**Hand-over note: folding spraying drone**

I visited a contract-spraying cooperative. They work plots that are too small, steep or wet for a tractor, and want a battery-powered, six-rotor spraying drone that folds for the road. We would plan for 10,000 a year.

**The work**
- Carry 20 litres (20 kg) and spray it out in five minutes or less, over a swath of at least 4 m from 2 m above the crop.
- Stay up for at least seven minutes on one battery, starting with a full load.
- Hold its height over uneven crops in dust and spray, and show the pilot what lies ahead.
- Weigh no more than 27.5 kg with its battery and an empty tank.
- Run on 51.8 V, to suit the chargers they own, and draw no more than 6.2 kW in hover at full load.
- Take standard 110° flat-fan tips with a 15 mm flange.

**Handling**
- Folded, it must fit a load space 1.3 m long, 1.0 m wide and 0.8 m high.
- Folding, refilling and changing the battery need no tools, and the last two are done in work gloves.
- It must survive a 3 g landing with a full tank, even on one side.
- It is hosed down every evening. Pesticide and liquid fertiliser get everywhere.

**Cost**

Factory cost should stay under 4,000 euros with one battery.

**Who makes it**

We are a medium-sized maker of outdoor machinery, with machining, sheet-metal, welding and assembly shops. Our regular suppliers cover forgings, castings, plastics, rubber, extrusions, composites, springs, turned parts, electronics and surface treatment.

## Design

## What 20 litres does to the aircraft

My mass tally is 31.8 kg with the battery, an estimate still to be weighed. With 20 kg of liquid it is 51.8 kg, or 508 N. Three cases size the structure:

- **Full thrust:** 132 N at each rotor, 792 N in all. That is 1.56 times the weight, which leaves room for control.
- **Landing on one skid at 3 g:** 1,524 N on two legs, 762 N each.
- **Emptying tank:** 196 N disappears in flight, so the liquid must sit near the middle of the rotors.

## Where the load and the arms go

| Choice | Option | At the brief's limits | Verdict |
|---|---|---|---|
| Heavy items | Battery in the middle, tank 150 mm behind | Trim shifts by 196 N × 0.15 m = 29 N m as the tank empties | Rejected |
| | Tank 10 mm behind the point midway between nose and tail rotors, battery behind it | About zero: the six rotors' thrust centres there too | Chosen |
| Side arms | Hang down | 660 mm from pin to rotor, but the rear axes are only 450 mm above ground | Rejected |
| | Fold level at one height | Front and rear tubes meet on the same line | Rejected |
| | Fold level at two heights | Front at 550 mm, rear at 450 mm | Chosen |
| Centre frame | Carbon plates on spacers | Needs separate sealed boxes for the electronics, and each plate is cut singly | Rejected on cost |
| | Two moulded boxes joined by two beams | The frame is the sealed housing | Chosen |

Cost decides the frame. If its two mould tools cost 150,000 euros, they add 15 euros a drone in the first year.

Two heights are not quite enough. A rear propeller runs 90 mm above its tube, so it would fold in at 540 mm, level with the front tubes. The rear hinges therefore lean 4°, which lowers the folded rotor by 645 × sin 4° = 45 mm, since it swings 645 mm to the side.

The short nose and tail arms fold down. The tail pod then hangs 13 mm above the ground.

## Rotors that just clear each other

The nearest shafts are 868 mm apart. Propellers of 838 mm leave 30 mm between their circles. The blades fold on pivots, so side-arm propellers can lie nearly along their arms.

Drive is direct. I assume 70% propeller efficiency:

| | Hover, full tank | Full thrust |
|---|---|---|
| Thrust per rotor | 85 N | 132 N |
| Ideal power, 0.55 m² disc | 0.67 kW | 1.3 kW |
| Speed | 2,600 rpm | 3,250 rpm |
| Torque needed | 3.5 N m | 5.5 N m |
| Motor gives | 4.4 N m rated | 6 N m peak |

Full thrust is therefore for short bursts only. The lower of two 6001 bearings takes the thrust; the upper one floats on a spring. Each blade pulls outward with about 0.09 kg × 0.19 m × (340 rad/s)² = 2 kN. A plate over the hub ties the two pulls together, so the posts do not carry them alone.

## Arms that fold but do not rattle

The tubes are carbon, 40 mm outside and 36 mm inside. At the mouth of a side arm's root, 132 N × 584 mm gives 77 N m and 36 MPa.

Each arm closes against a solid stop. A threaded sleeve then wedges on a 5° taper, which takes up the play. On the side arms, frame and arm each form part of that taper. Unlocking takes 5.5 turns by hand for each arm.

The other movements need no drive of ours:

- **Side arms** turn level, or nearly so at the rear, on 8 mm pins in plastic bushes. The hand works against friction, the parking clip and the rear arms' 45 mm of rise.
- **End arms** are lowered by hand. One that slips, about 2 kg falling 0.4 m, brings 8 J to a polyurethane buffer.
- **Blades** swing out by themselves against PTFE washers.
- **The radar** has its own scanning motor.

## Landing on one skid

The legs are 22 × 1.5 mm aluminium tubes that splay 8°. At the bolt hole in its seat a leg carries up to 762 N × 58 mm = 44 N m, or about 130 MPa, with no help counted from the braces. Aluminium costs less than carbon here, and it bends before it breaks. Rubber feet should keep the plastic tees off the ground at rest, but with less than 1 mm to spare when the tank is full. In the hard landing, 762 N on a foot 192 mm beyond its leg would bend the skid by 5 mm or more, so the tees touch down first and share the blow. That is a weak spot, and it stays open: the skids must sit higher, with rubber under the tees too, and the tees' share of the blow must be worked out.

## Liquid out, water kept out

Four diaphragm pumps each feed two nozzles on one side arm. Eight size 015 tips give 8 × 0.59 = 4.7 l/min at 3 bar. The tips set this limit; the pumps could deliver 6 l/min.

The tank drops between the beams, and its outlet valve opens in a funnelled coupling. The two frame boxes have foam gaskets, slit rubber seals round the leads, drain valves and breathing membranes.

## Pieces and how they are made

| Pieces | Material | Process | What it asks of the shape |
|---|---|---|---|
| Frame boxes, pod guards, stalks, tees, guides | PA6-GF30 | Injection moulding | Draft, cored bosses; arm pads drilled in a jig |
| Blades | PA6-GF30 | Injection moulding | Two hands; cheaper than carbon |
| Lock sleeves | PA6-GF30 | Moulded, thread cut on a lathe | Stock in the bore |
| Arm roots, forks, sockets, motor mounts, bases, bells | Aluminium A380 | Die casting, seats machined | 0.5 mm of stock on main seats |
| Side beams | Aluminium 6061-T6 | Extruded, sawn, drilled | A lead duct that no bolt crosses |
| Legs, skids, braces | Aluminium 6061-T6 | Sawn tube; cross braces bent | One diameter |
| Pump and radar brackets | Aluminium 5052-H32 | Stamping | Flat, or one bend |
| Hinge pins | Stainless steel 420 | Headed, hardened, ground | Low head, M6 end |
| Tank | HDPE | Blow moulding | Large radii, one parting plane |
| Covers; battery case and lid | PC-ABS; PC-ABS V0 | Injection moulding | Walls of 2 to 2.5 mm |
| Feet, lead seals | EPDM | Rubber moulding | Simple cores |

Carbon tubes, motor windings and magnet rings, bearings, pumps, flow meter, radar, camera, radio link, antennas and cells are bought.

## Power across six hinges

The battery drops onto a blade socket that floats 0.8 mm. A rear board feeds three arms; leads inside each beam carry 51 A, at the motors' rated torque, to a second board in the nose. Every arm is to get a 60 A fuse, which is not in the model yet. Its leads run inside the tube and cross the hinge in a loop. Hoses are tied outside, where they can be replaced.

## Building and servicing it

Boxes and beams come first, with the trunk leads already in the beams, then landing gear and boards. Finished arms are pinned on, the rear ones and the tail first. Pumps, radar and hoses follow, then the box lids, covers, tank, battery and blades. An arm comes off after its sleeve, pin and any hose are freed and its plugs pulled, for which the lid of its box and all that covers it must come off.

## Check against the brief

| Target | Verdict |
|---|---|
| 20 litres | To be tested; rough sections give 12.2 + 8.5 litres |
| Empty in 5 min | To be tested; 20 / 4.7 = 4.3 min with 3 bar at the tips |
| Swath 4 m | To be tested; fan geometry alone gives about 7 m, without downwash |
| 7 min in the air | To be tested; 932 Wh / 6.7 kW = 8.3 min, with little reserve: keeping back a fifth of the charge leaves 6.7 min at constant full load, so the flight must be worked out with the tank emptying, or the battery must grow |
| Height holding, forward view | Radar and camera fitted; to be tested |
| 27.5 kg | **Missed:** 31.8 kg estimated |
| 51.8 V | Met: 14 cells × 3.7 V; whether their chargers fit the blade plug must be asked |
| 6.2 kW in hover | **Missed:** 4.0 kW ideal / 0.6 overall = 6.7 kW |
| 15 mm tips | Met: the cap's seat is 15.2 mm wide |
| Folded 1.3 × 1.0 × 0.8 m | Met: about 1.08 × 0.84 × 0.72 m |
| No tools, gloves | Met for tools: sleeves, latch and screw cap; glove use to be tested |
| 3 g landing | To be tested; leg at about 130 MPa, and the tees touch down |
| Hosing, chemicals | To be tested; pesticide solvents can crack PC-ABS and swell EPDM, so covers, battery case, gaskets and lead seals may need other materials |
| 4,000 euros | Not costed; moulded frame and blades and aluminium gear serve it, but suppliers' prices and our shop hours must be added up |

The excess mass is the main weakness, and it causes the excess power. Before release, the arms and frame must lose 31.8 − 27.5 = 4.3 kg and still carry their loads, a change that the model does not have yet. Hover would then take 6.7 kW × (47.5 / 51.8)^1.5 = 5.9 kW. That is only 0.3 kW under the limit and rests on the assumed 0.6 overall efficiency, so it must be measured in hover. Folding also has a fixed order: propellers are parked first, each rear arm goes in before the front one on its side, and the rear propellers are tucked in last.

design.py (build123d, millimetres) builds the pieces and their assembly, and ends with product, the parts list, where each made piece names the folder of its shop programs. Part 1 of 5:

FILE: design.py
"""Folding six-rotor crop sprayer, 20 litres. x points forward, y to the left, z up."""
import functools
import math
from collections import namedtuple

from build123d import *


def rect(x0, x1, y0, y1, r=0):
    """An outline is a list of corners (x, y, radius)."""
    return [(x0, y0, r), (x1, y0, r), (x1, y1, r), (x0, y1, r)]


def mirrored(half):
    """The whole outline from its half with y > 0."""
    return [*half, *[(x, -y, r) for x, y, r in reversed(half)]]


X, Y, Z = Vector(1, 0, 0), Vector(0, 1, 0), Vector(0, 0, 1)
Drilling = namedtuple("Drilling", "at along d depth tap tap_depth ream countersink", defaults=(0, 0, 0, 0))
DRAFT = 1  # moulded walls
DIE_DRAFT = 2  # die-cast walls
TAP_DRILL = {3: 2.5, 4: 3.3, 5: 4.2, 6: 5}
CLEAR = {3: 3.4, 4: 4.5, 5: 5.5, 6: 6.6}
PILOT = {2.9: 2.3, 4.2: 3.3}  # for thread-forming screws

# ---- Skeleton: rotors 1 to 6 run anticlockwise from the nose
MIDDLE = -15  # x of the middle of the side arms and of the landing gear
END_REACH, SIDE_X, SIDE_Y = 688, 434, 836
NOSE_Z, TAIL_Z, FRONT_Z, REAR_Z = 525, 482, 550, 450  # arm axes: the side arms fold one over the other
SWEEP = 70  # side arms, from the long axis
REAR_ROLL = 4  # the rear hinges lean, so that their arms pass under the front ones
ROTORS = [(END_REACH, 0, NOSE_Z, 0), (MIDDLE + SIDE_X, SIDE_Y, FRONT_Z, SWEEP), (MIDDLE - SIDE_X, SIDE_Y, REAR_Z, 180 - SWEEP),
          (-END_REACH, 0, TAIL_Z, 180), (MIDDLE - SIDE_X, -SIDE_Y, REAR_Z, SWEEP - 180), (MIDDLE + SIDE_X, -SIDE_Y, FRONT_Z, -SWEEP)]
BLADE_HEADINGS = [-17, 80, 102, 122, 61, 0]
SIDE_ARMS, END_ARMS, FRONT_ARMS, REAR_ARMS = [2, 3, 5, 6], [1, 4], [1, 2, 6], [3, 4, 5]
SIDE_ARM = 660  # hinge pin to motor axis
TUBE_D, TUBE_WALL = 40, 2

# ---- Motor pod: origin where the motor's axis meets the tube's, x outward along the arm
TUBE_END = -56
TUBE_PORT, DECK_PORT_X = rect(-191, -159, -11.5, 11.5, 5), -174  # the leads go down from the controller into the tube
DOWEL_D, DOWEL_HOLE, POD_DOWEL = 4, 4.1, 10  # dowels, set in retaining compound, clock the tube to its root and to its pod
MOUNT_RIM, DECK, DECK_WALL, MOUNT_HALF = 10, 26, 2.5, 30
MOUNT_PLAN = rect(-194, 36, -MOUNT_HALF, MOUNT_HALF, 8)
MOTOR_SEAT, MOTOR_SEAT_D = 27, 56
MOTOR_SCREWS = [(x, y) for x in (-16, 16) for y in (-16, 16)]
CLAMP_X = (-112, -63)
CLAMP_SCREWS = [(x, y) for x in (-102, -73) for y in (-25, 25)]
CLAMP_TOP, CLAMP_SEAT = MOUNT_RIM - 0.3, -12  # the cap closes on the mount before it can crush the tube
SADDLES, SADDLE_RAIL = (-112, -102, -87.5, -73, -63), 11  # the cradle's cross ribs and its two rails
LID_SCREWS = [(x, y) for x in (-184, -81.5) for y in (-21, 21)]  # from under the deck
LID_TOP, LID_WALL, LID_END, LID_STEP, LID_RIBS = 46, 1.6, -58.5, (-88, 43.5), range(-108, -91, 5)
LID_PLAN = rect(MOUNT_PLAN[0][0] + 1.8, LID_END, 1.8 - MOUNT_HALF, MOUNT_HALF - 1.8, 6)
LID_GASKET, LID_RIM = 1.5, DECK + 1.2  # squeezed by a fifth
LID_NOTCH = rect(-14, 21, DECK, 38)  # for the seal round the motor's and the lamp's leads
SHROUD_END, SHROUD_HEM, SHROUD_WALL, SHROUD_SCREW = -135, 13, 1.5, (-152, 18)
CONTROLLER_Z, BOARD = 29, 1.6
CONTROLLER_PLAN = rect(-189, -66, -25, 25, 3)
PHASE_X, PHASE_Y, PHASE_Z, LAMP_Y = -76.5, (-8.8, 0, 8.8), CONTROLLER_Z + BOARD + 2.5, 17
LAMP_WIRE_HOLE = (-44, LAMP_Y)
HEAT_PAD = rect(-124, -84, -14, 14)  # under the bridge
GUARD_SCREWS = [(0, -22), (0, 22)]
GUARD_WALL, GUARD_FLOOR, GUARD_RIM = 2, -42, 37
GUARD_ROWS = [(GUARD_FLOOR, 47, 33, 15, 6), (4, 57, 48, 26, 10), (13, 60.5, 58, 33, 30), (27, 63, 62.5, 36.5, 52), (GUARD_RIM, 63.3, 62.8, 36.7, 53)]  # z, half length, half width, corner cut, radius
LAMP_Z, LAMP_W, LAMP_H = -22, 20, 24
AERIAL_X, AERIAL_LENGTH = -8, 100
GUARD_DRAIN_X = 24  # wash water leaves the pod here
STALK_X = -87.5
STALK_SCREWS, STALK_TOP = [STALK_X - 17, STALK_X + 17], -31
MOUNT_HOLES = [*[Drilling((x, y, MOUNT_RIM), Z, TAP_DRILL[4], 19, 4, 17.5) for x, y in CLAMP_SCREWS],
               *[Drilling((x, y, MOUNT_RIM), Z, TAP_DRILL[3], 12, 3, 10) for x, y in GUARD_SCREWS],
               *[Drilling((x, y, CONTROLLER_Z), -Z, CLEAR[3], 7) for x, y in LID_SCREWS],
               *[Drilling((SHROUD_SCREW[0], side * MOUNT_HALF, SHROUD_SCREW[1]), Y * -side, TAP_DRILL[3], 10, 3, 9) for side in (1, -1)],
               Drilling((STALK_X, 0, DECK), -Z, DOWEL_D - 0.2, 9, ream=DOWEL_D)]
LID_HOLES = [Drilling((x, y, CONTROLLER_Z + BOARD), Z, TAP_DRILL[3], 8, 3, 6.5) for x, y in LID_SCREWS]
CLAMP_HOLES = [*[Drilling((x, y, CLAMP_SEAT), Z, CLEAR[4], 23) for x, y in CLAMP_SCREWS],
               *[Drilling((x, 0, STALK_TOP), Z, TAP_DRILL[4], 15, 4, 13) for x in STALK_SCREWS]]

# ---- Outrunner, stator 100 x 15, 75 rpm a volt
STATOR_D, STATOR_BORE, STATOR_Z, STATOR_STACK, SLOTS = 100, 70, 45, 15, 36
RING_D, RING_BORE, RING_Z, RING_TOP, POLES = 110, 105, 40, 66, 42
SHAFT_D, BEARING_D, BEARING_W, BEARING_SPLIT = 12, 28, 8, 17.1  # 6001, sealed, clearance C3
BEARING_Z, JOURNAL_D = [29, 58], SHAFT_D + 0.01
BEARING_SEAT, FLOATING_SEAT, BEARING_SPRING = BEARING_D - 0.01, BEARING_D + 0.01, 1  # M7 and H7: the upper ring slides on a wave spring
HUB_BORE, HUB_D, HUB_Z, HUB_TOP = 10, 16.8, BEARING_Z[1] + BEARING_W, 80  # the nut clamps hub, inner rings and their spacer on the shaft's head
SHAFT_STEP, SHAFT_HEAD_D, SHAFT_KEY, SHAFT_SOCKET = HUB_Z - 0.6, 16.4, 6, 5
PIVOT, POST_D, POST_TOP, POST_BLEND = 36, 22, 86, 3
STOCK = 0.5  # left on a casting where it is machined
BASE_DRAIN_D, BASE_DRAIN_R = 4, 29.5  # one between each two ribs of the base, at the edge of its seat
BASE_HOLES = [*[Drilling((x, y, MOTOR_SEAT), Z, TAP_DRILL[4], 16, 4, 14) for x, y in MOTOR_SCREWS],
              *[Drilling(out * BASE_DRAIN_R + Z * MOTOR_SEAT, Z, BASE_DRAIN_D, 4) for out in (X, Y, -X, -Y)]]
# A blade turns on a steel sleeve that stands in its post and in the hub plate; the bolt clamps the three, so that the plate ties the two blades' pulls
PIVOT_D, PIVOT_LENGTH, PIVOT_SEAT, PIVOT_BORE, NUT_SEAT = 12, 14, 4, 6.2, 78

# ---- Folding blade, 33 x 9 inch: distance from the pivot, leading edge, trailing edge, thickness, pitch angle, rise
BLADE_ROWS = [(9, 10, -10, 5.4, 0, 0), (17, 13, -13, 5.4, 0, 0), (27, 15, -17, 5.4, 4, 0), (41, 18, -27, 5.4, 12, -0.5), (59, 21, -43, 5.4, 18, -1),
              (81, 23, -53, 5.4, 18.5, -1), (109, 23, -53, 5.2, 16, -0.5), (149, 22, -46, 5, 12.5, 0), (199, 20, -38, 4.6, 9.5, 1), (249, 18, -30, 4, 7.5, 2),
              (299, 15, -24, 3.4, 6.5, 3), (339, 13, -19, 2.8, 5.5, 4), (369, 11, -16, 2.3, 5, 5), (383, 6, -14, 1.8, 5, 5.5)]
BLADE_EYE, BLADE_ROOT, BLADE_WASHER = 28, 6, 1
CAMBER = 0.06  # of the chord: 132 N a rotor at 3250 rpm
BLADE_Z = POST_TOP + BLADE_WASHER + BLADE_ROOT / 2
BLADE_SPRING_Z, BLADE_SPRING = POST_TOP + 2 * BLADE_WASHER + BLADE_ROOT, 0.7  # a wave washer sets the blade's friction
HUB_PLATE_Z, HUB_PLATE, HUB_BAR = BLADE_SPRING_Z + BLADE_SPRING, 6, 3.5
PLATE_SEAT = POST_TOP - PIVOT_SEAT + PIVOT_LENGTH - HUB_PLATE_Z
HUB_PLATE_HOLES = [Drilling((x, 0, HUB_PLATE), -Z, PIVOT_BORE, HUB_PLATE + 1, countersink=13.44) for x in (-PIVOT, PIVOT)]  # ISO 10642, M6
HUB_PLATE_PLAN = mirrored([(PIVOT + 14, 14, 13.5), (PIVOT - 8, 14, 12), (PIVOT - 20, 10, 12), (20 - PIVOT, 10, 12), (8 - PIVOT, 14, 12), (-PIVOT - 14, 14, 13.5)])

# ---- Lock of all six arms: origin on the arm's axis where its root butts on the spigot, x outward
SPIGOT, SPIGOT_D, TAPER, SLEEVE_LAP, SLEEVE_SPARE = 16, 48.8, 5, 14, 5  # the sleeve seats on the taper with travel to spare
SLEEVE_THREAD, SLEEVE_PITCH, THREAD_X, SLEEVE_TURNS, SLEEVE_OFF = 48, 3, (14, 42), 5.5, 9.5  # turns to unlock, and to leave the thread
SLEEVE_D, SLEEVE_CORE, SLEEVE_RELIEF_D = 57, 44.8, 48.6
BARREL_D, RELIEF, RELIEF_D, RELIEF_R = 47.6, 5, 44.2, 1.5
TUBE_START, TUBE_FLOOR, BOND = 5, 4.5, 0.3  # epoxy with glass beads and the tube's glass ply keep carbon and aluminium apart
ROOT_DOWEL_X, ROOT_DOWEL = 28, 6  # two, sunk under the thread
PIN_D, PIN_PLAY, PIN_THREAD, PIN_HEAD, PIN_HEAD_H, PIN_TAIL = 8, 0.05, 6, 14, 3, 11
PIN_GRIP, BUSH_D, BUSH_LENGTH, BUSH_FLANGE, BUSH_TIGHT = 62, 10, 10, 15, 0.04

# ---- Side hinge: origin on the arm's axis beside the pin, x outward, y the way the arm folds
HINGE_Y, FOLD = 24, 112
FORK_BASE, FORK_FLOOR, FORK_MOUTH = -36, -32, 18
FORK_SIDE, FORK_EDGE, FORK_HALF, FORK_LIP = -27, 46, 32, -9  # the spigot is a shell on the closed side, as far as y = FORK_LIP
BUTT, NECK_START = FORK_MOUTH + SPIGOT, 11
KNUCKLE_D, KNUCKLE_HALF, FORK_GAP, CUSHION_D = 20, 23, 48.2, 36
FORK_SCREWS = [(y, z) for y in (-4, 26) for z in (-18.5, 18.5)]
FORK_PORT_Y, PORT_D = 1, 24  # the way of the arm's leads
FORK_PAD = (HINGE_Y - 8, HINGE_Y + 8, -10)  # the milled faces for the bushes: from y, to y, down to x
FORK_TOP_SCREWS = [(11, 29), (-16, 37)]  # in front they hold the shoulder
FORK_HOLES = [Drilling((0, HINGE_Y, PIN_GRIP / 2), -Z, PIN_D - 0.2, PIN_GRIP + 3, ream=PIN_D, countersink=PIN_D + 0.8),
              *[Drilling((x, y, side * FORK_HALF), Z * -side, TAP_DRILL[3], 10, 3, 9) for x, y in FORK_TOP_SCREWS for side in (1, -1)]]
ROOT_HOLES = [Drilling((0, HINGE_Y, KNUCKLE_HALF), -Z, BUSH_D - 0.2, 2 * KNUCKLE_HALF + 3, ream=BUSH_D, countersink=BUSH_D + 0.8)]

# ---- End hinge, in the lock's coordinates
NOSE_WALL, TAIL_WALL, SOCKET_LENGTH, SOCKET_WALL = 224, 244, 88, 3
SOCKET_ROWS = [(-SOCKET_LENGTH, 46, 40, -40, 17, 8), (-52, 33.5, 34, -35.5, 14, 5), (-SPIGOT, 31.1, 28.3, -34, 12, 4)]  # x, half width, top, bottom, upper and lower corner cut
SOCKET_SCREWS, SOCKET_FLANGE, SOCKET_BORE = [(y, z) for y in (-54, 54) for z in (-22, 22)], 4, 39.6
DROP_PIN, TONGUE, DROP = (-28, -22), 24, 90
TONGUE_SIDE = [(2, -7.6, 0), (-23, -7.6, 10), (-36, -17, 7), (-36, -30, 7.5), (-25, -30, 0), (-21, -33.5, 2), (-16, -33.5, 1.5), (-16, -21, 2), (2, -21, 0)]
TONGUE_FLARE, TONGUE_POCKET, TONGUE_WEB = 7, rect(-21, -3, -16.5, -13, 1.5), 6  # the neck widens into the barrel's wall, and is cored from both sides
# The heel of a folding arm lands on a buffer, in a pocket between the two cheeks that carry the pin beside the tongue
BUFFER_BACK, BUFFER_FLOOR, BUFFER_ROOF, BUFFER_W, BUFFER_TIGHT = -57, -32, -16, 20, 0.15
BUFFER_FACE = [(-36.6, BUFFER_ROOF), (-36.6, -25.7), (-39.5, -29), (-39.5, BUFFER_FLOOR)]  # x, z: it clears the tongue's eye and lies against the heel
SLOT_HALF, SLOT_DRAFT, SLOT_END, ROOF_EDGE, CHEEK_TOP, CHEEK_WALL = TONGUE / 2 + 0.75, 1.2, -42, -38, -10.5, 4
SOCKET_HOLES = [Drilling((DROP_PIN[0], PIN_GRIP / 2, DROP_PIN[1]), -Y, PIN_D - 0.2, PIN_GRIP + 3, ream=PIN_D, countersink=PIN_D + 0.8)]
END_ROOT_HOLES = [Drilling((DROP_PIN[0], TONGUE / 2 - 1, DROP_PIN[1]), -Y, BUSH_D - 0.2, TONGUE + 1, ream=BUSH_D)]

# ---- Centre frame, in the product's own coordinates
HINGES = {n: Pos(x, y, z) * Rot(0, 0, heading) * Pos(-SIDE_ARM, 0, 0) * Rot({2: 0, 3: 180 + REAR_ROLL, 5: -REAR_ROLL, 6: 180}[n], 0, 0)
          for n, (x, y, z, heading) in enumerate(ROTORS, 1) if n in SIDE_ARMS}
HINGES[1], HINGES[4] = Pos(NOSE_WALL + SOCKET_LENGTH, 0, NOSE_Z), Pos(-TAIL_WALL - SOCKET_LENGTH, 0, TAIL_Z) * Rot(0, 0, 180)
BEAM_Y, BEAM_Z, BEAM_W, BEAM_H, BEAM_X = 175, 490, 20, 40, (-166, 148)
BEAM_TOP, BEAM_FACE = BEAM_Z + BEAM_H / 2, BEAM_Y + BEAM_W / 2
FRONT_BOLTS, REAR_BOLTS, BOLT_Y = [102, 126, 140], [-123, -157], BEAM_Y - 5  # set inward, beside the duct; each clamps a steel sleeve in the yoke's floor
SPREADER_PLAN, SPREADER = rect(95, 148, 163.2, 183.2, 3), 4  # it spreads the front bolts' pull to the walls and ribs round it
BATTERY_X = -150
LEG_X, CLIP_X, BOLT_PAIR = [MIDDLE + 82, MIDDLE - 82], [92, BATTERY_X], (-13, 13)
BEAM_WEB, DUCT_SIDE, DUCT_HALF = 1.5, -0.7, 8.7
BEAM_DUCT = rect(DUCT_SIDE, 8, -DUCT_HALF, DUCT_HALF)  # for the leads: no bolt crosses it
BEAM_CHAMBERS = [BEAM_DUCT, rect(-8, DUCT_SIDE - BEAM_WEB, -DUCT_HALF, DUCT_HALF), rect(-8, 8, DUCT_HALF + BEAM_WEB, 18), rect(-8, 8, -18, -DUCT_HALF - BEAM_WEB)]
TRUNK_PORT = rect(-1.1, 8, -9, 9)  # in the rear yoke, behind the duct
TANK_X, GUIDE_SCREWS = -10, [(x, z) for x in (-42, 42) for z in BOLT_PAIR]
GUIDE_HALF, GUIDE_DEPTH, GUIDE_BACK, GUIDE_GAP, GUIDE_LEAD, GUIDE_WALL = 52, 13, 6.8, 42.6, 3.5, 2.5
BEAM_HOLES = [*[Drilling((x, BOLT_Y - BEAM_Y, BEAM_H / 2), -Z, CLEAR[5], BEAM_H + 1) for x in FRONT_BOLTS + REAR_BOLTS],
              *[Drilling((x, BEAM_W / 2, z), -Y, CLEAR[5], BEAM_W + 1) for x in LEG_X + CLIP_X for z in BOLT_PAIR],
              *[Drilling((TANK_X + x, BEAM_W / 2, z), -Y, CLEAR[4], BEAM_W + 1) for x, z in GUIDE_SCREWS]]
YOKE_WALL, INSERT_D, INSERT_FLANGE, POST_HEAD = 3.5, 8, 13, 15
INSERTS, INSERT_RIB, RIB_DRAFT = {"Wall insert": 5.5, "Long insert": 6}, 20, 0.7  # upper and lower ones, whose flanges bear on drafted ribs inside the wall
PAD = sum(INSERTS.values()) / 2 + 0.1  # pad, wall and rib at the arm's axis: an arm screw squeezes them 0.1 and then clamps the brass
FRONT_RIM, KEEL = 577, 481
BOLT_RIBS = [(124, 127.5, 122, 160, 18), (149, 152.5, 122, 172, 18), (149.1, 152.4, 170, 189.3, 14), (100, 152, 159, 162.5, 17)]  # x from, to, y from, to, height over the beam
FRONT_PLAN = mirrored([(NOSE_WALL - 0.5, 70, 30), (216, 112, 40), (208.5, 171.3, 5), (136, 197.7, 5), (90, BEAM_FACE + 3, 5)])
FRONT_FLOOR = [(-260, BEAM_TOP, 0), (-152, BEAM_TOP, 6), (-118, KEEL, 8), (118, KEEL, 8), (152, BEAM_TOP, 6), (260, BEAM_TOP, 0), (260, 700, 0), (-260, 700, 0)]
REAR_RIM, REAR_FLOOR_Z, BAY_X, BAY_HALF = 528, 410, -196, 148
REAR_PLAN = mirrored([(BAY_X, BAY_HALF, 6), (BATTERY_X - 11, BAY_HALF, 1), (BATTERY_X - 9, BAY_HALF + 6, 1), (BATTERY_X + 9, BAY_HALF + 6, 1), (BATTERY_X + 11, BAY_HALF, 1),
                      (-110, BAY_HALF, 5), (-110, BEAM_FACE - 0.3, 5), (-167, BEAM_FACE - 0.3, 1), (-167, 197.3, 4), (-240, 170.7, 5), (0.5 - TAIL_WALL, 140, 20)])
KNEE_X, KNEE_Z, KNEE_LEAN = -169, BEAM_TOP - BEAM_H, 1.5  # the corner between a beam's underside and the rear yoke's drafted wall
KNEE_LEG, KNEE_W, KNEE_FLANGE, KNEE_WEB = 56, 21, 5, 2.5
KNEE_SCREW = Rot(0, KNEE_LEAN, 0) * Pos(0, 0, -46)
REAR_FLOOR = [(-300, REAR_FLOOR_Z, 0), *[(KNEE_X + (z - KNEE_Z) * math.tan(math.radians(KNEE_LEAN)), z, r) for z, r in ((REAR_FLOOR_Z, 5), (BEAM_TOP, 1))], (0, BEAM_TOP, 0), (0, 700, 0), (-300, 700, 0)]
# A plate on a foam gasket closes each yoke into a sealed box, which takes the arms' moments; it is screwed down on studs that set the squeeze
FRONT_PLATE, REAR_PLATE, FOAM, FOAM_FITTED, PLATE_STUD = 1.5, 2, 3, 2, 7
GASKET_WINDOW = rect(102, 207, -76, 76, 6)
# Membranes on the plates, under the covers, give the barometer the outside pressure and keep a cooling yoke from sucking water in
BREATHER_D, BREATHER = 29, 0.3
BREATHER_HOLES = {"Front": [(192, y, 20) for y in (-40, 40)], "Rear": [(-220, -75, 8)]}  # x, y, diameter
FRONT_PLATE_POSTS = {(202, 166): (7, 70), (135.5, 190.3): (86,), (97, 156): (180,), (97, 108): (180,), (215.5, 75): (5,)}  # each with the headings of its webs to the wall
TAIL_PLAN = mirrored([*REAR_PLAN[:len(REAR_PLAN) // 2 - 1], (0.5 - TAIL_WALL, 138, 4), (-256, 126, 5), (-256, 38, 5), (0.5 - TAIL_WALL, 26, 4)])
PLATES = {"Front": (FRONT_PLAN, FRONT_PLATE, FRONT_RIM), "Rear": ([(x, y, max(r, 2)) for x, y, r in TAIL_PLAN], REAR_PLATE, REAR_RIM)}  # outline, thickness, the rim that it closes
REAR_PLATE_EARS, REAR_PLATE_POSTS = [(-248, 46), (-248, 118)], {(-234, 156): 173, (-204.5, 110): 0, (-183, 156.5): 270}
COVER_WALL, COVER_TOP, COVER_BACK, SEAM = 2.5, 587, 86, 118
FAIRING_ROWS = [(66, 243, 30), (SEAM, 238, 30), (175, 231, 24), (250, 229, 12)]  # y, front, radius of the front edge
FAIRING_HEM = [(30, 567), (45.5, 551), (47, 490), (SEAM, 494), (175, 510), (260, 526)]  # y, z
SHOULDER_PLAN = [(80, SEAM + 0.2), (260, SEAM + 0.2), (260, 209.5), (171, 242), (144, 228), (80, 176)]
HUMP_ROWS = [(COVER_BACK + 2, 584, 104), (COVER_BACK + 6, 608, 98), (114, 622, 94), (150, 622, 93), (220, 600, 88)]  # x, top, half width of the top
CREST_ROWS = [(136, 621, 66), (160, 628, 60), (244, 598, 27)]
VENTS = [*[(y - 5, y + 5, 578, 594) for y in (-19.5, -6.5, 6.5, 19.5)], *[(y - 17, y + 17, z, z + 3) for y in (-69, 69) for z in (589.5, 594.5)]]
HOOD_SCREW, SHOULDER_SCREWS = (108, 86), [(104, 140), (198, 132)]  # on posts
HOOD_EAR, SHOULDER_EAR = (227, 85), (122, 201)  # on ears outside the yoke's wall
HOOD_SEAM, SHOULDER_SEAM, SEAM_GROOVE = 538, [(92, 153, 3), (146, 153, 10), (160, 197, 10), (197, 193, 6), (204, 260, 0), (92, 260, 0)], 0.6
SHOULDER_RECESS, RECESS_FLOOR = rect(215.5, 260, 144, 156, 2), 574  # in the left one
ANTENNA_AT, ANTENNA_H, ANTENNA_STUD = (178, 164), 78, 12
TAIL_HEM, TAIL_TOP, TAIL_SCREWS = REAR_RIM + FOAM_FITTED + REAR_PLATE, 539, [(x, side * y) for x, y in ((-248, 96), (-140, 170)) for side in (1, -1)]
SOCKET_X, SOCKET_EARS, SOCKET_NOSE, SOCKET_FLOAT = -218, (-38, 38), rect(-9, 9, -30, 30, 2), 0.8  # the battery's socket floats on two shoulder screws
SOCKET_DEPTH, SOCKET_TOP, SOCKET_SHOULDER, SOCKET_LEAD, BATTERY_BLADES = 9, TAIL_TOP + 2.5, 5, 1.5, (-16, 16)
POWER_PLAN, POWER_SCREWS = rect(-17, 18, -101, 101, 3), [(13, -94), (-2, -24), (-2, 24), (13, 94)]
POWER_AT, POWER_BOARD = [(189, 0, KEEL + 13), (-218.6, 0, REAR_FLOOR_Z + 44)], 2  # six layers of heavy copper
SMALL_PLAN, SMALL_SCREWS = rect(-34, 34, -39, 39, 3), [(x, y) for x in (-29.5, 29.5) for y in (-34.5, 34.5)]  # flight and spray boards
DAMPER, DAMPER_NECK, DAMPER_FOOT, DAMPERS, CRADLE, CRADLE_POSTS = 12, 8, 1.6, [(x, y) for x in (-27.5, 27.5) for y in (-22, 22)], 2, 20
LINK_PLAN, LINK_H = rect(-21, 21, -31, 31, 3), 15
CRADLE_HOLES = [Drilling((x, y, CRADLE_POSTS), -Z, TAP_DRILL[3], 10, 3, 8) for x, y in SMALL_SCREWS]
CRADLE_AT, SPRAY_AT = (133, -40, KEEL + 13 + DAMPER), (133, 40, KEEL + 13)
FLIGHT_AT = (*CRADLE_AT[:2], CRADLE_AT[2] + CRADLE_POSTS)
BRACKET_SCREWS, FLOOR_PORTS = [(x, y) for x in (137, 173) for y in (-75, 75)], [(150, 98), (150, -98)]
TRUNK_INLETS, TRUNK_INLET_D, TRUNK_COLLAR = [(175, 161), (175, -161)], 20, 13
FRONT_DRAINS, REAR_DRAINS, DRAIN_D = [(120, -104), (120, 104)], [(-222, y) for y in (-136, 0, 136)], 6
BATTERY_PLAN = mirrored([(44, 147, 6), (10, 147, 1), (8, 153, 1), (-8, 153, 1), (-10, 147, 1), (-45, 147, 6)])
BATTERY_FLOOR, BATTERY_RIM, BATTERY_TOP, BATTERY_WALL = 368, TAIL_TOP + 0.8, 563, 2.5  # it stands on its guides, clear of the tail cover
BATTERY_BUTTON, BATTERY_POCKET, BATTERY_GROOVES = 112, 12, (-32, -23, 22, 31)
BULKHEAD, BUTTON_FILM_D, BUTTON_FILM = 1.4, 25, 0.2  # a wall in the lid and a film over the button shut the cells in
PLUG_HALF, PLUG_LOW, PLUG_TOP = 30, TAIL_TOP + 3, BATTERY_TOP - BATTERY_POCKET - BATTERY_WALL  # the bar that carries the blades
PLUG_SEAL_X, PLUG_SEAL_W = -46, 6
HANDLE_W, HANDLE_BAR, HANDLE_RISE, HANDLE_SCREWS = 22, 6, 36, (-79, 79)
RAIL_PLAY, RAIL_HALF, RAIL_WALL, RAIL_FOOT, RAIL_SEAT, RAIL_TOP = 0.4, 17, 3.4, 136, 2.5, BEAM_TOP - 0.2  # the battery's guides
BATTERY_LID_PLAN = mirrored([(44, 147, 6), (22, 147, 2), (18, 162, 3), (-18, 162, 3), (-22, 147, 2), (-45, 147, 6), (-45, 58, 3), (-88, 48, 6)])
LATCH_ROOT, LATCH_W, LATCH_WALL, LATCH_HOOK, LATCH_LEAN = (-238.6, TAIL_TOP), 40, 2, 2.4, 1  # a leaf on the tail cover that hooks over the battery's nose
CLIP_AT, CLIP_BORE, CLIP_WALL, CLIP_W, CLIP_LIP = (52.9, 60.8), 42.7, 4.2, 16, 6.3  # from the middle of the beam's outer face

# ---- Landing gear: stations along a leg count from the skid's axis
LEG_D, LEG_WALL, LEG_LEAN, SKID_Z, SKID_HALF = 22, 1.5, 8, 16, 296
SEAT_AT, SEAT_PLATE, SEAT_LENGTH = (5, -24), 6, 52  # the top of the seat's sleeve, from the middle of the beam's outer face
LEG_TOP = round((BEAM_Z + SEAT_AT[1] - SKID_Z) / math.cos(math.radians(LEG_LEAN)), 2)
SKID_Y = BEAM_FACE + SEAT_AT[0] + LEG_TOP * math.sin(math.radians(LEG_LEAN))
TEE_D, TEE_HALF, TEE_BRANCH, TEE_FLOOR, TEE_SCREW, TEE_PAD = 28.5, 18, 42, 13.5, 30, 14.5
SIDE_BRACE_AT, CROSS_BRACE_AT, CROSS_HOLE = 135, 180, 4.2  # M4 bolts go right through tees and tubes
BRACE_RUN, BRACE_BEND = 50, 60  # a cross brace leaves its tee square to the leg and then bends level
BRACE_WAY = -Y.rotate(Axis.X, LEG_LEAN)
BRACE_TEE = Vector(0, SKID_Y, SKID_Z) + Z.rotate(Axis.X, LEG_LEAN) * CROSS_BRACE_AT
BRACE_LEVEL = BRACE_TEE + BRACE_WAY * BRACE_RUN + (Z.rotate(Axis.X, LEG_LEAN) - Z) * BRACE_BEND
CROSS_BRACE_Z = BRACE_LEVEL.Z
LEG_SPAN = LEG_X[0] - MIDDLE
SHEET, RADAR_D, RADAR_H = 2, 124, 110
RADAR_Z = CROSS_BRACE_Z - LEG_D / 2 - SHEET
RADAR_PLAN = mirrored([(LEG_SPAN + 11, 58, 6), (50, 58, 8), (30, 64, 20), (-30, 64, 20), (-50, 58, 8), (-LEG_SPAN - 11, 58, 6)])
RADAR_HANGERS, RADAR_SCREWS = [(x, y) for x in (-LEG_SPAN, LEG_SPAN) for y in (-46, 46)], [(x, y) for x in (-36, 36) for y in (-36, 36)]
COUPLING_SCREWS, RADAR_LEAD = [(TANK_X - MIDDLE, y) for y in (-41, 41)], (22, 48)
GEAR_TUBES = {  # from, to, stations of the screws on the y side, stations on the x side
    "Leg": (TEE_FLOOR, LEG_TOP - 5, [TEE_SCREW, SIDE_BRACE_AT, LEG_TOP - 36], [CROSS_BRACE_AT]),
    "Skid": (-SKID_HALF, SKID_HALF, [-LEG_SPAN, LEG_SPAN], []),
    "Side brace": (TEE_FLOOR - LEG_SPAN, LEG_SPAN - TEE_FLOOR, [TEE_SCREW - LEG_SPAN, LEG_SPAN - TEE_SCREW], [])}
SEAT_AXIS = Plane(origin=(0, *SEAT_AT), x_dir=X, z_dir=Z.rotate(Axis.X, LEG_LEAN))
SEAT_HOLES = [*[Drilling((0, SEAT_PLATE, z), -Y, CLEAR[5], SEAT_PLATE + 1) for z in BOLT_PAIR], Drilling(SEAT_AXIS.from_local_coords((0, TEE_PAD, -36)), -SEAT_AXIS.y_dir, CLEAR[4], 2 * TEE_PAD + 1)]

# ---- Tank: x from its own middle
TANK_WALL, TANK_BLEND, TANK_BOTTOM, TANK_DRAFT = 2.5, 3, 232, 1.2
TANK_UPPER = ([(-195, BEAM_TOP, 29), (195, BEAM_TOP, 29), (195, 617, 29), (129, 652, 40), (-125, 652, 60), (-195, 624, 32)], 92, 24)  # front view, half thickness, edge radius
TANK_LOWER = ([(-150, TANK_BOTTOM + 10, 20), (-30, TANK_BOTTOM, 60), (30, TANK_BOTTOM, 60), (150, TANK_BOTTOM + 10, 20), (150, 560, 20), (-150, 560, 20)], 79, 16)
TANK_RAIL = (rect(-157.5, 157.5, TANK_BOTTOM + 22, 550, 8), 20.6, 4)
TANK_HANDLE = ([(-182, 606, 9), (-134, 606, 9), (-101, 677, 8), (44, 677, 8), (56, 606, 9), (104, 606, 9), (104, 664, 9), (78, 664, 3), (66, 700, 14), (-114, 700, 16), (-182, 628, 9)], 14, 7)
TANK_FLUTES = [-70, 70]  # in its rear face
TANK_PANEL = [(-160, 538, 10), (160, 538, 10), (160, 598, 10), (118, 613, 30), (-118, 613, 30), (-160, 598, 10)]  # sunk in its front face
NECK_D, FILLER_D, NECK_LEAN, CAP_ROOF = 110, 105.5, 28, -3
GASKET, GASKET_FITTED, GASKET_BORE, GASKET_D, STRAINER_RIM = 2, 1.6, 103.8, 109.6, 1.5  # one on each side of the strainer's rim, stretched 1 mm on its seat
NECK_TOP = CAP_ROOF - 2 * GASKET_FITTED - STRAINER_RIM
NECK_PITCH, NECK_THREAD_Z, NECK_THREAD_D, THREAD_FLANK, THREAD_START = 6, -22.5, 114.6, 15, 10  # one turn of a trapezoidal thread
CAP_BORE, CAP_GROOVE_D, CAP_GROOVE_TIP, CAP_RELIEF = 111.4, 115.8, 2.2, 10
CAP_GROOVE_Z = NECK_THREAD_Z + 0.5  # its lower flank bears on the neck's thread
CAP_AXIS, CAP_D, CAP_H = Plane(origin=(0, 158, 683), x_dir=X, z_dir=Z.rotate(Axis.X, -NECK_LEAN)), 120, 27  # origin: the middle of the cap's top
OUTLET_D, OUTLET_END = 32, 216
FILLER_HOLES = [Drilling(CAP_AXIS.from_local_coords((0, 0, NECK_TOP)), -CAP_AXIS.z_dir, FILLER_D, 5)]
FUNNEL_THROAT, FUNNEL_MOUTH = 202, 226  # the coupling's funnel, 45 degrees, catches the outlet 24 off centre

# ---- Pumps and camera, under the nose
BRACKET_X, BRACKET_LOW, BRACKET_BACK, BRACKET_HALF, FLANGE_HALF, BEND_R = 184, 348, 130, 140, 84, 3
PUMP_Y, PUMP_X, PUMP_LOW, PUMP_HEAD, PUMP_TOP = [112, 38, -38, -112], 156, 345, 390, 448
PUMP_SCREWS, PUMP_PORT_Z, SPIGOT_PIPE = [(-16, 368), (16, 368)], 368, 10
METER_X, METER_TOP, METER_OUTLETS = (98, 128), 386, [126, 76, -76, -126]
METER_SCREWS, STANDOFF = (359, 377), 40
METER_LUG, MANIFOLD_Z = BRACKET_X - SHEET - STANDOFF, 328
CAMERA_Z, CAMERA_SCREWS, HEADLAMPS = 452, (-26, 26), (-48, 48)
VISOR_ROWS = [(BRACKET_X, 112, 100, 386, 478), (204, 110, 98, 388, 477.3), (216, 92, 84, 397, 470)]  # x, half width above and below, bottom, top
VISOR_SCREWS, VISOR_WALL, VISOR_NOTCH = [(-72, 410), (72, 410)], 2, [(-30, 380, 0), (30, 380, 0), (22, 404, 3), (-22, 404, 3)]

# ---- Nozzle stalk: x from its own middle, z from the tube's axis
STALK_HALF, STALK_WALL, NOZZLE_X, NOZZLE_TOP, NOZZLE_END = 8, 2.5, 88, -182, -262
STALK_SIDE = [(10, STALK_TOP - 1, 0), (10, -150, 6), (52, -157, 30), (77, -176, 8), (77, -200, 3), (63, -200, 3), (60, -182, 8), (46, -172, 20), (8, -166, 20)]
NOZZLE_SCREW, TEE_AT, TEE_LUG = (70, -191), (-16, -124), -142
BAYONET_D, BAYONET_LUG, BAYONET_REACH, BAYONET_Z, BAYONET_TURN, BAYONET_DETENT, CAP_MOUTH = 18, 3.6, 10.8, 7, 40, 0.4, 12  # heights from the tip's top
TIP_FLATS = 8  # they key the tip in its cap: the fan lies along the nozzle bar, across the line of flight

# ---- Tubes, travels and screws
SIDE_TUBE, NOSE_TUBE, TAIL_TUBE = SIDE_ARM - BUTT - TUBE_START, *[END_REACH - wall - SOCKET_LENGTH - TUBE_START for wall in (NOSE_WALL, TAIL_WALL)]
BLADE_SWING = (-115, 148)  # trailing edge on the bell, leading edge on the shaft
PARKED, TUCK = {3: (-40, 90, -90), 5: (40, 90, -90)}, 20  # turn of the hub and swing of its blades, wide of the front arm's hose; they are tucked in once that arm is folded
LATCH_TRAVEL, JAW_TRAVEL = 7.5, 9.5
# A screw that ends in metal and has no lock nut is set with thread locker
SCREWS = {"Motor screw": ("ISO4762", 4, 12), "Clamp screw": ("ISO4762", 4, 30), "Lid screw": ("ISO4762", 3, 12), "Guard screw": ("ISO4762", 3, 8), "Stalk screw": ("ISO4762", 4, 12),
          "Shroud screw": ("ISO7380", 3, 8), "Blade bolt": ("ISO10642", 6, 35), "Fork screw": ("ISO7380", 3, 6), "Shoulder screw": ("ISO7380", 3, 12), "Flight screw": ("ISO7380", 3, 8),
          "Arm screw": ("ISO4762", 5, 12), "Knee screw": ("ISO4762", 5, 12), "Yoke bolt": ("ISO4762", 5, 55), "Knee bolt": ("ISO4762", 5, 60), "Beam bolt": ("ISO7380", 5, 35), "Guide screw": ("TAPPING", 4.2, 32),
          "Bracket screw": ("ISO7380", 5, 10), "Unit screw": ("ISO7380", 4, 10), "Coupling screw": ("ISO4762", 4, 12), "Meter screw": ("ISO7380", 4, 8),
          "Tee bolt": ("ISO7380", 4, 35), "Hanger bolt": ("ISO7380", 4, 30), "Plate screw": ("TAPPING", 4.2, 13), "Handle screw": ("TAPPING", 4.2, 16), "Visor screw": ("TAPPING", 2.9, 6.5),
          "Board screw": ("TAPPING", 2.9, 9.5), "Cover screw": ("TAPPING", 2.9, 9.5), "Nozzle screw": ("TAPPING", 2.9, 9.5)}
NUTS_AND_WASHERS = {"Pin washer": "ISO7089 M6", "Pin nut": "ISO7040 M6", "Blade nut": "ISO7040 M6", "Yoke washer": "ISO7089 M5", "Frame nut": "ISO7040 M5", "Tee nut": "ISO10511 M4",
                    "Aerial nut": "ISO4035 M6x0.75"}

# ---- Sockets, screw terminals and wire pads on the boards: reference, x, y, turn
CONTROLLER_PORTS = {"J1": (DECK_PORT_X - 3, 5, 0), "J2": (DECK_PORT_X - 3, -5, 0), "J3": (DECK_PORT_X + 6, 0, 90), "J4": (-72.5, LAMP_Y, 90),  # plus, minus, command, lamp
                    **{f"J{k}": (PHASE_X, y, 0) for k, y in enumerate(PHASE_Y, 5)}}
POWER_PORTS = {"J1": (6.5, 10, 0), "J2": (6.5, -10, 0), "J7": (-11, -15, 0),  # battery: plus, minus, CAN
               "J3": (2, 93, 0), "J4": (2, -93, 0), "J16": (-11, 93, 0), "J17": (-11, -93, 0),  # left and right trunk: plus, then minus
               "J14": (13.5, 63, 270), "J6": (13.5, -63, 270), "J5": (-9, -37, 0), "J15": (-10, -50, 0),  # left and right commands, spray board, flight board
               "J8": (-10, 44, 90), "J9": (-10, 71, 90), "J10": (-10, -71, 270), "J11": (1, 36.5, 0), "J12": (2, 63.5, 0), "J13": (2, -63.5, 180)}  # end, left and right arm: supply, then command
TERMINAL_HOLE, BATTERY_HOLE = 4.4, 6
PHASE_AMPS, ARM_AMPS = 35, 33  # at the motors' rated torque and full speed
TRUNK_AMPS = (3 * ARM_AMPS + 3) / 2  # each of the two, with the spray and flight boards
FLIGHT_PORTS = {"J1": (17, 34, 0), "J2": (29.5, 20, 90), "J3": (29.5, -20, 90), "J4": (29.5, 0, 90),  # supply; front, rear right and rear left commands
                "J5": (-30.5, 22, 180), "J6": (-30.5, -12, 180), "J7": (12, -34.5, 180), "J8": (-16, 34.5, 0)}  # satellite antennas, radio link, spray board
SPRAY_PORTS = {"J1": (29.5, -18, 90), "J2": (18.5, 34, 0), "J3": (8, 34, 0), "J4": (8, -34, 0), "J5": (18.5, -34, 0),  # supply, pumps
               "J6": (-12, 34, 0), "J7": (-29, 14, 90), "J8": (-29.5, -20, 270), "J9": (-12, -34, 0)}  # flow meter, radar and level sensor, flight board, camera

# ---- Rubber plugs that seal the leads into the boxes: the port's bore, and a hole (x, y, diameter) for each lead
# Each is slit from its holes to its rim and goes on after the leads' plugs have passed; the closed slit is left out
ARM_LEADS_D, ARM_WIRE_D, PHASE_WIRE_D, TRUNK_WIRE_D, PAIR_D, COAX_D, CABLE_D, WIDE_CABLE_D = 11.6, 5.3, 4.6, 6.2, 2.2, 1.4, 4, 4.8
SEAL_LENGTH, SEAL_OVERSIZE = 7, 1.07
SEALS = {"Cable seal": (PORT_D, [(0, 0, ARM_LEADS_D)]), "Aerial seal": (PORT_D, [(0, 0, ARM_LEADS_D), (0, -8.8, COAX_D)]),
         "Deck seal": (PORT_D, [(CONTROLLER_PORTS[ref][0] - DECK_PORT_X, CONTROLLER_PORTS[ref][1], d) for ref, d in (("J1", ARM_WIRE_D), ("J2", ARM_WIRE_D), ("J3", PAIR_D))]),
         "Trunk seal": (TRUNK_INLET_D, [(1.5, 4.2, TRUNK_WIRE_D), (1.5, -4.2, TRUNK_WIRE_D), (-5, 0, CABLE_D)]),
         "Floor seal": (PORT_D, [(6.5, 0, CABLE_D), (0, -6.5, CABLE_D), (-6.5, 0, CABLE_D), (0, 6.5, WIDE_CABLE_D)])}
DUCT_LEADS, DUCT_FLANGE = [(4.3, 5.2, TRUNK_WIRE_D), (4.3, -5.2, TRUNK_WIRE_D), (1.7, 0, CABLE_D)], 3  # in the beam's grommets: y, z, diameter

# ---- Free lengths of the harnesses, from each end or hold to the next
IN_DUCT, TO_DECK, ON_ARM = BEAM_X[1] - BEAM_X[0] - 2, [54, 54, 65], [85.3, 110.5, 88]
CUT = {"Battery bus": [115], "Front commands": [105], "Spray supply": [80], "Flight supply": [105], "Spray bus": [85], "Link": [100], "Battery": [115],
       "Trunk VBAT": [125, IN_DUCT, 48, 105], "Trunk GND": [125, IN_DUCT, 65, 100], "Rear commands left": [175, IN_DUCT, 49, 255], "Rear commands right": [175, IN_DUCT, 49, 145],
       "Antenna left": [105, 145], "Antenna right": [32, 145],
       "Arm 1": [290, 74, 45, 60, *TO_DECK], "Arm 4": [265, 59, 39, 45, *TO_DECK], **{f"Arm {n}": [522, 74, 59, 85, *TO_DECK] for n in (2, 6)}, **{f"Arm {n}": [520, 100, 58, 70, *TO_DECK] for n in (3, 5)},
       **{f"Phase {phase}": [27] for phase in "UVW"}, "Lamp": [32, 160], "Aerial 2": [340, 736], "Aerial 6": [125, 736],
       "Pump 1": [115, 40], "Pump 2": [115, 82], "Pump 3": [205, 82], "Pump 4": [220, 40], "Flow meter": [85, 110], "Camera": [210, 150], "Video": [54, 195], "Radar": [145, 180, 125, 140, 110, 135],
       "Suction hose": [205], "Nozzle hose": [110], "Front hose": [62, 306, *ON_ARM, 180], "Rear hose": [170, 118.5, 380, *ON_ARM, 175]}

# ---- Hoses
# Ties on an arm: from the hinge, degrees under the side that the clip leaves open, and the splay that leads the hose wide of the lock sleeve
HOSE_D, HOSE_TIES = 8, [(170, 18, 7), (255, 12, 0), (365, 12, 0), (450, 55, 0)]
BEAM_TIES, LEG_TIES, PUMP_TIE = (48, -70), (255, 375), [(145.3, 135, 438), (0.66, 0.31, 0.68)]  # round an outer pump's motor: the place, the hose's way


# ======== Modelling aids
def corners(points):
    """Each corner (x, y, radius) of an outline with the directions in and out."""
    spots = [Vector(p[0], p[1]) for p in points]
    for k, p in enumerate(spots):
        yield p, (p - spots[k - 1]).normalized(), (spots[(k + 1) % len(spots)] - p).normalized(), points[k][2]


def inset(points, by):
    """The outline moved inward, with its corner radii following."""
    way = math.copysign(1, sum(a[0] * b[1] - a[1] * b[0] for a, b in zip(points, [*points[1:], points[0]])))
    moved = []
    for p, a, b, r in corners(points):
        q = p + Z.cross(a + b) * (way * by / (1 + a.dot(b)))
        moved.append((q.X, q.Y, r and max(r - by * math.copysign(1, way * a.cross(b).Z), 0.4)))
    return moved


def outline(points):
    """A closed wire through corners (x, y, radius)."""
    turns, edges = [], []
    for p, a, b, r in corners(points):
        half = math.acos(max(-1, min(1, a.dot(b)))) / 2
        run = r * math.tan(half)
        turns.append((p - a * run, p + (b - a).normalized() * (r / math.cos(half) - r) if r else None, p + b * run))
    for (start, mid, end), following in zip(turns, [*turns[1:], turns[0]]):
        if mid is not None:
            edges.append(Edge.make_three_point_arc(start, mid, end))
        edges.append(Edge.make_line(end, following[0]))
    return Wire(edges)


def lofted(levels, plane=Plane.XY):
    """A ruled loft through outlines at heights: (height, corners)."""
    return Solid.make_loft([plane.offset(z) * outline(points) for z, points in levels], ruled=True)


def prism(points, z0, z1, plane=Plane.XY):
    return Solid.extrude(Face(plane.offset(z0) * outline(points)), plane.z_dir * (z1 - z0))


def lean(length, angle):
    return abs(length) * math.tan(math.radians(angle))


def drafted(points, z0, z1, angle=DRAFT, plane=Plane.XY):
    """An extrusion that has the outline at z0 and narrows toward z1."""
    return lofted([(z0, points), (z1, inset(points, lean(z1 - z0, angle)))], plane)


def parted(points, half, angle=DRAFT, plane=Plane.XY):
    """An extrusion to both sides of its parting plane, drafted away from it."""
    small = inset(points, lean(half, angle))
    return lofted([(-half, small), (0, points), (half, small)], plane)


def eased(solid, radius, *ways):
    """The solid with the edges of its furthest face in each direction rounded."""
    return solid.fillet(radius, [e for way in ways for e in solid.faces().sort_by(Axis((0, 0, 0), way))[-1].edges()])


def peg(at, along, d, length, angle=0):
    """A round feature, d across at its root, that narrows by its draft."""
    seat = Plane(origin=at, z_dir=along)
    return Solid.make_cone(d / 2, d / 2 - lean(length, angle), length, seat) if angle else Solid.make_cylinder(d / 2, length, seat)


def revolved(profile, at=(0, 0, 0), along=Z):
    """A body of revolution through points (radius, height)."""
    face = Face(Wire.make_polygon([(r, 0, z) for r, z in profile]))
    return Solid.revolve(face, 360, Axis.Z).transform_shape(Plane(origin=at, z_dir=along).reverse_transform)


def cut(*solids):
    for solid in solids:
        add(solid, mode=Mode.SUBTRACT)


def join(*solids):
    for solid in solids:
        add(solid)


def drill(holes):
    """Drilled holes with their points, threads at the major diameter, reamed sizes and countersinks."""
    for h in holes:
        r, wide = h.d / 2, (h.tap or h.ream or h.d) / 2
        deep = h.tap_depth or h.depth
        mouth = [(h.countersink / 2, -0.2), (h.countersink / 2, 0), (wide, h.countersink / 2 - wide)] if h.countersink else [(wide, -0.2)]
        step = [(wide, deep), (r, deep)] if h.tap else [(wide, deep)] if h.ream else []
        cut(revolved([(0, -0.2), *mouth, *step, (r, h.depth), (0, h.depth + 0.6 * r)], h.at, h.along))


def ring(bore, outside, z0, z1):
    with BuildPart() as part:
        with BuildSketch(Plane.XY.offset(z0)):
            Circle(outside / 2)
            Circle(bore / 2, mode=Mode.SUBTRACT)
        extrude(amount=z1 - z0)
    return part.part


def polar(r, angle):
    return r * math.cos(math.radians(angle)), r * math.sin(math.radians(angle))


def hexagon(flats):
    return [(*polar(flats / math.sqrt(3), angle), 0) for angle in range(0, 360, 60)]


def facing(at, along):
    """The place of a round part whose own z axis points along."""
    return Plane(origin=at, z_dir=along).location


# ======== Standard parts
def make_screw(standard, d, length):
    """ISO 4762 socket cap, ISO 7380 button head, or thread-forming pan head; the head bears on z = 0."""
    if standard == "ISO10642":
        return make_countersunk_screw(d, length)
    if standard == "ISO4762":
        head, high, key = {3: 5.5, 4: 7, 5: 8.5}[d], d, {3: 2.5, 4: 3, 5: 4}[d]
        crown = [(head / 2, 0.9 * high), (0.45 * head, high)]
    elif standard == "ISO7380":
        head, high, key = 1.9 * d, 0.55 * d, {3: 2, 4: 2.5, 5: 3}[d]
        crown = [(head / 2, 0.15 * high), (0.455 * head, 0.4 * high), (0.22 * head, high)]
    else:
        head, high, key = 1.9 * d, 0.83 * d, 0.65 * d
        crown = [(head / 2, 0.58 * high), (0.325 * head, high)]
    tip = [(0.1 * d, -length), (d / 2, 0.8 * d - length)] if standard == "TAPPING" else [(0.38 * d, -length), (d / 2, 0.12 * d - length)]
    with BuildPart() as part:
        add(revolved([(0, -length), *tip, (d / 2, 0), (head / 2, 0), *crown, (0, high)]))
        with BuildSketch(Plane.XY.offset(high)):
            RegularPolygon(key / 2, 6, major_radius=False)
        extrude(amount=-0.55 * high, mode=Mode.SUBTRACT)
    return part.part


def make_countersunk_screw(d, length):
    """ISO 10642; the head's top lies on z = 0."""
    with BuildPart() as part:
        add(revolved([(0, -length), (0.4 * d, -length), (d / 2, 0.1 * d - length), (d / 2, -0.62 * d), (1.12 * d, 0), (0, 0)]))
        with BuildSketch():
            RegularPolygon(d / 3, 6, major_radius=False)
        extrude(amount=-0.4 * d, mode=Mode.SUBTRACT)
    return part.part


def make_dowel(d, length):
    with BuildPart() as part:
        Cylinder(d / 2, length, align=(Align.CENTER, Align.CENTER, Align.MIN))
        chamfer(part.edges().filter_by(GeomType.CIRCLE), 0.4)
    return part.part


def make_film(d, thick):
    with BuildPart() as part:
        Cylinder(d / 2, thick, align=(Align.CENTER, Align.CENTER, Align.MIN))
    return part.part


def make_lock_nut(d):
    """ISO 10511 for M4, ISO 7040 for M5 and M6."""
    flats, wrench, high = {4: (7, 3.2, 5), 5: (8, 4.7, 6.2), 6: (10, 5.2, 7)}[d]
    with BuildPart() as part:
        with BuildSketch():
            RegularPolygon(flats / 2, 6, major_radius=False)
        extrude(amount=wrench)
        join(revolved([(0, wrench), (0.47 * flats, wrench), (0.4 * flats, high), (0, high)]))
        cut(peg((0, 0, 0), Z, d, high))
    return part.part


# ======== Motor pod
def mount_room(wall):
    return drafted(inset(MOUNT_PLAN, wall), MOUNT_RIM - 0.5, DECK - wall, 3)

def mount_casting():
    """A ribbed deck that lies on the tube and carries the motor and its controller."""
    under = DECK - DECK_WALL / 2
    with BuildPart() as part:
        add(eased(drafted(MOUNT_PLAN, MOUNT_RIM, DECK, 1.5), 0.8, Z))
        cut(eased(mount_room(DECK_WALL), 1, Z))
        for x in (*SADDLES, TUBE_END + 1.5):  # the cradle and the tube's stop
            join(drafted(rect(x - 1.8, x + 1.8, 1 - MOUNT_HALF, MOUNT_HALF - 1), under, MOUNT_RIM + 0.5, 2.5))
        join(*[drafted([(x - 4.5, 0.82 * y, 4), (x + 4.5, 0.82 * y, 4), (x + 4.5, 1.16 * y, 0), (x - 4.5, 1.16 * y, 0)], under, MOUNT_RIM, 1.5) for x, y in CLAMP_SCREWS])
        join(*[peg((x, y, under), -Z, 7.6, under - MOUNT_RIM, 2.5) for x, y in GUARD_SCREWS])
        join(*[drafted(rect(SADDLES[0], SADDLES[-1], y - 1.8, y + 1.8), under, MOUNT_RIM + 2, 2.5) for y in (-SADDLE_RAIL, SADDLE_RAIL)], peg((STALK_X, 0, under), -Z, 10, 8, 2.5))
        join(*[peg((x, y, under), Z, 7.2, CONTROLLER_Z - under, 5) for x, y in LID_SCREWS])
        join(*[drafted(rect(SHROUD_SCREW[0] - 3.6, SHROUD_SCREW[0] + 3.6, *sorted((side * 23, side * 28.5))), under, SHROUD_SCREW[1] - 3.5, 2.5) for side in (1, -1)])
        join(peg((0, 0, DECK), Z, MOTOR_SEAT_D, MOTOR_SEAT + STOCK - DECK, 5))
        for x, y, d in ((0, 0, 22), (DECK_PORT_X, 0, PORT_D), (*LAMP_WIRE_HOLE, 8)):
            cut(revolved([(0, 20), (d / 2 + 0.5, 20), (d / 2, under), (d / 2 + 0.5, 29), (0, 29)], (x, y, 0)))
        cut(peg((TUBE_END, 0, 0), -X, TUBE_D, 150))
    return part.part


def make_motor_mount():
    with BuildPart() as part:
        add(mount_casting())
        cut(peg((0, 0, MOTOR_SEAT), Z, MOTOR_SEAT_D + 2, 1))
        cut(*[peg((x, y, MOTOR_SEAT), -Z, CLEAR[4], 5) for x, y in MOTOR_SCREWS])
        drill(MOUNT_HOLES)
    return part.part


def cradle(r, x0, x1):
    """A half round below the tube's axis with flaring sides above it."""
    a, b = polar(r, -3), (r + lean(CLAMP_TOP + 2, 3), CLAMP_TOP + 1)
    side = Plane.YZ.offset(x0)
    edges = [Edge.make_three_point_arc(a, (0, -r), (-a[0], a[1])), *Wire.make_polygon([(-a[0], a[1]), (-b[0], b[1]), b, a], close=False).edges()]
    return Solid.extrude(Face(side * Wire(edges)), X * (x1 - x0))


def clamp_casting():
    with BuildPart() as part:
        add(cradle(TUBE_D / 2 + 2.5, CLAMP_X[0] - 1, CLAMP_X[1] + 1))
        add(drafted(rect(*CLAMP_X, -40, 40), CLAMP_TOP, -30, 1.5), mode=Mode.INTERSECT)
        for x, y in CLAMP_SCREWS:
            join(drafted(rect(x - 4.6, x + 4.6, *sorted((0.5 * y, 1.19 * y)), 4.2), CLAMP_TOP, CLAMP_SEAT, 1.5))
        join(*[peg((x, 0, -TUBE_D / 2 - 1), -Z, 9.5, -STALK_TOP - TUBE_D / 2 - 1, DIE_DRAFT) for x in STALK_SCREWS])
        cut(cradle(TUBE_D / 2, CLAMP_X[0] - 2, CLAMP_X[1] + 2))
    return part.part


def make_clamp_cap():
    with BuildPart() as part:
        add(clamp_casting())
        drill(CLAMP_HOLES)
    return part.part


def lid_body(wall):
    plan, (step, low) = inset(LID_PLAN, wall), LID_STEP
    top = inset(rect(LID_PLAN[0][0] + 3, LID_END - 2, 4.5 - MOUNT_HALF, MOUNT_HALF - 4.5, 4), 0.4 * wall)
    shell = lofted([(LID_RIM - 0.1 * wall, plan), (LID_TOP - 3 - 0.5 * wall, inset(plan, 0.6)), (LID_TOP - wall, top)])
    return shell - prism([(step - wall - 3, LID_TOP + 3, 0), (step - wall, low - wall, 0), (0, low - wall, 0), (0, LID_TOP + 3, 0)], -40, 40, Plane.XZ)


def lid_notch():
    (y0, low, _), _, (y1, top, _), _ = LID_NOTCH
    return drafted(rect(LID_END - 4, LID_END + 3, y0, y1), low, top, DIE_DRAFT)


def lid_casting():
    """Its four posts press the board onto the mount's and onto the pad that leads its heat into the deck; they set the gasket's squeeze."""
    with BuildPart() as part:
        add(lid_body(0))
        for x in LID_RIBS:  # cooling ribs
            join(lid_body(-1.5) & drafted(rect(x - 1.5, x + 1.5, 2.2 - MOUNT_HALF, MOUNT_HALF - 2.2), LID_RIM, LID_TOP + 2, DIE_DRAFT))
        cut(lid_body(LID_WALL), lid_notch())
        for x, y in LID_SCREWS:
            join(drafted(rect(x - 3.2, x + 3.2, *sorted((0.85 * y, 1.6 * y)), 3), CONTROLLER_Z + BOARD, LID_TOP, -DIE_DRAFT) & lid_body(LID_WALL / 2))
    return part.part


def make_controller_lid():
    with BuildPart() as part:
        add(lid_casting())
        drill(LID_HOLES)
    return part.part


def lid_gasket_outlines():
    return inset(LID_PLAN, -0.6), inset(LID_PLAN, 3)


def make_lid_gasket():
    outside, inside = lid_gasket_outlines()
    with BuildPart() as part:
        add(prism(outside, 0, LID_GASKET))
        cut(prism(inside, 0, LID_GASKET))
    return part.part
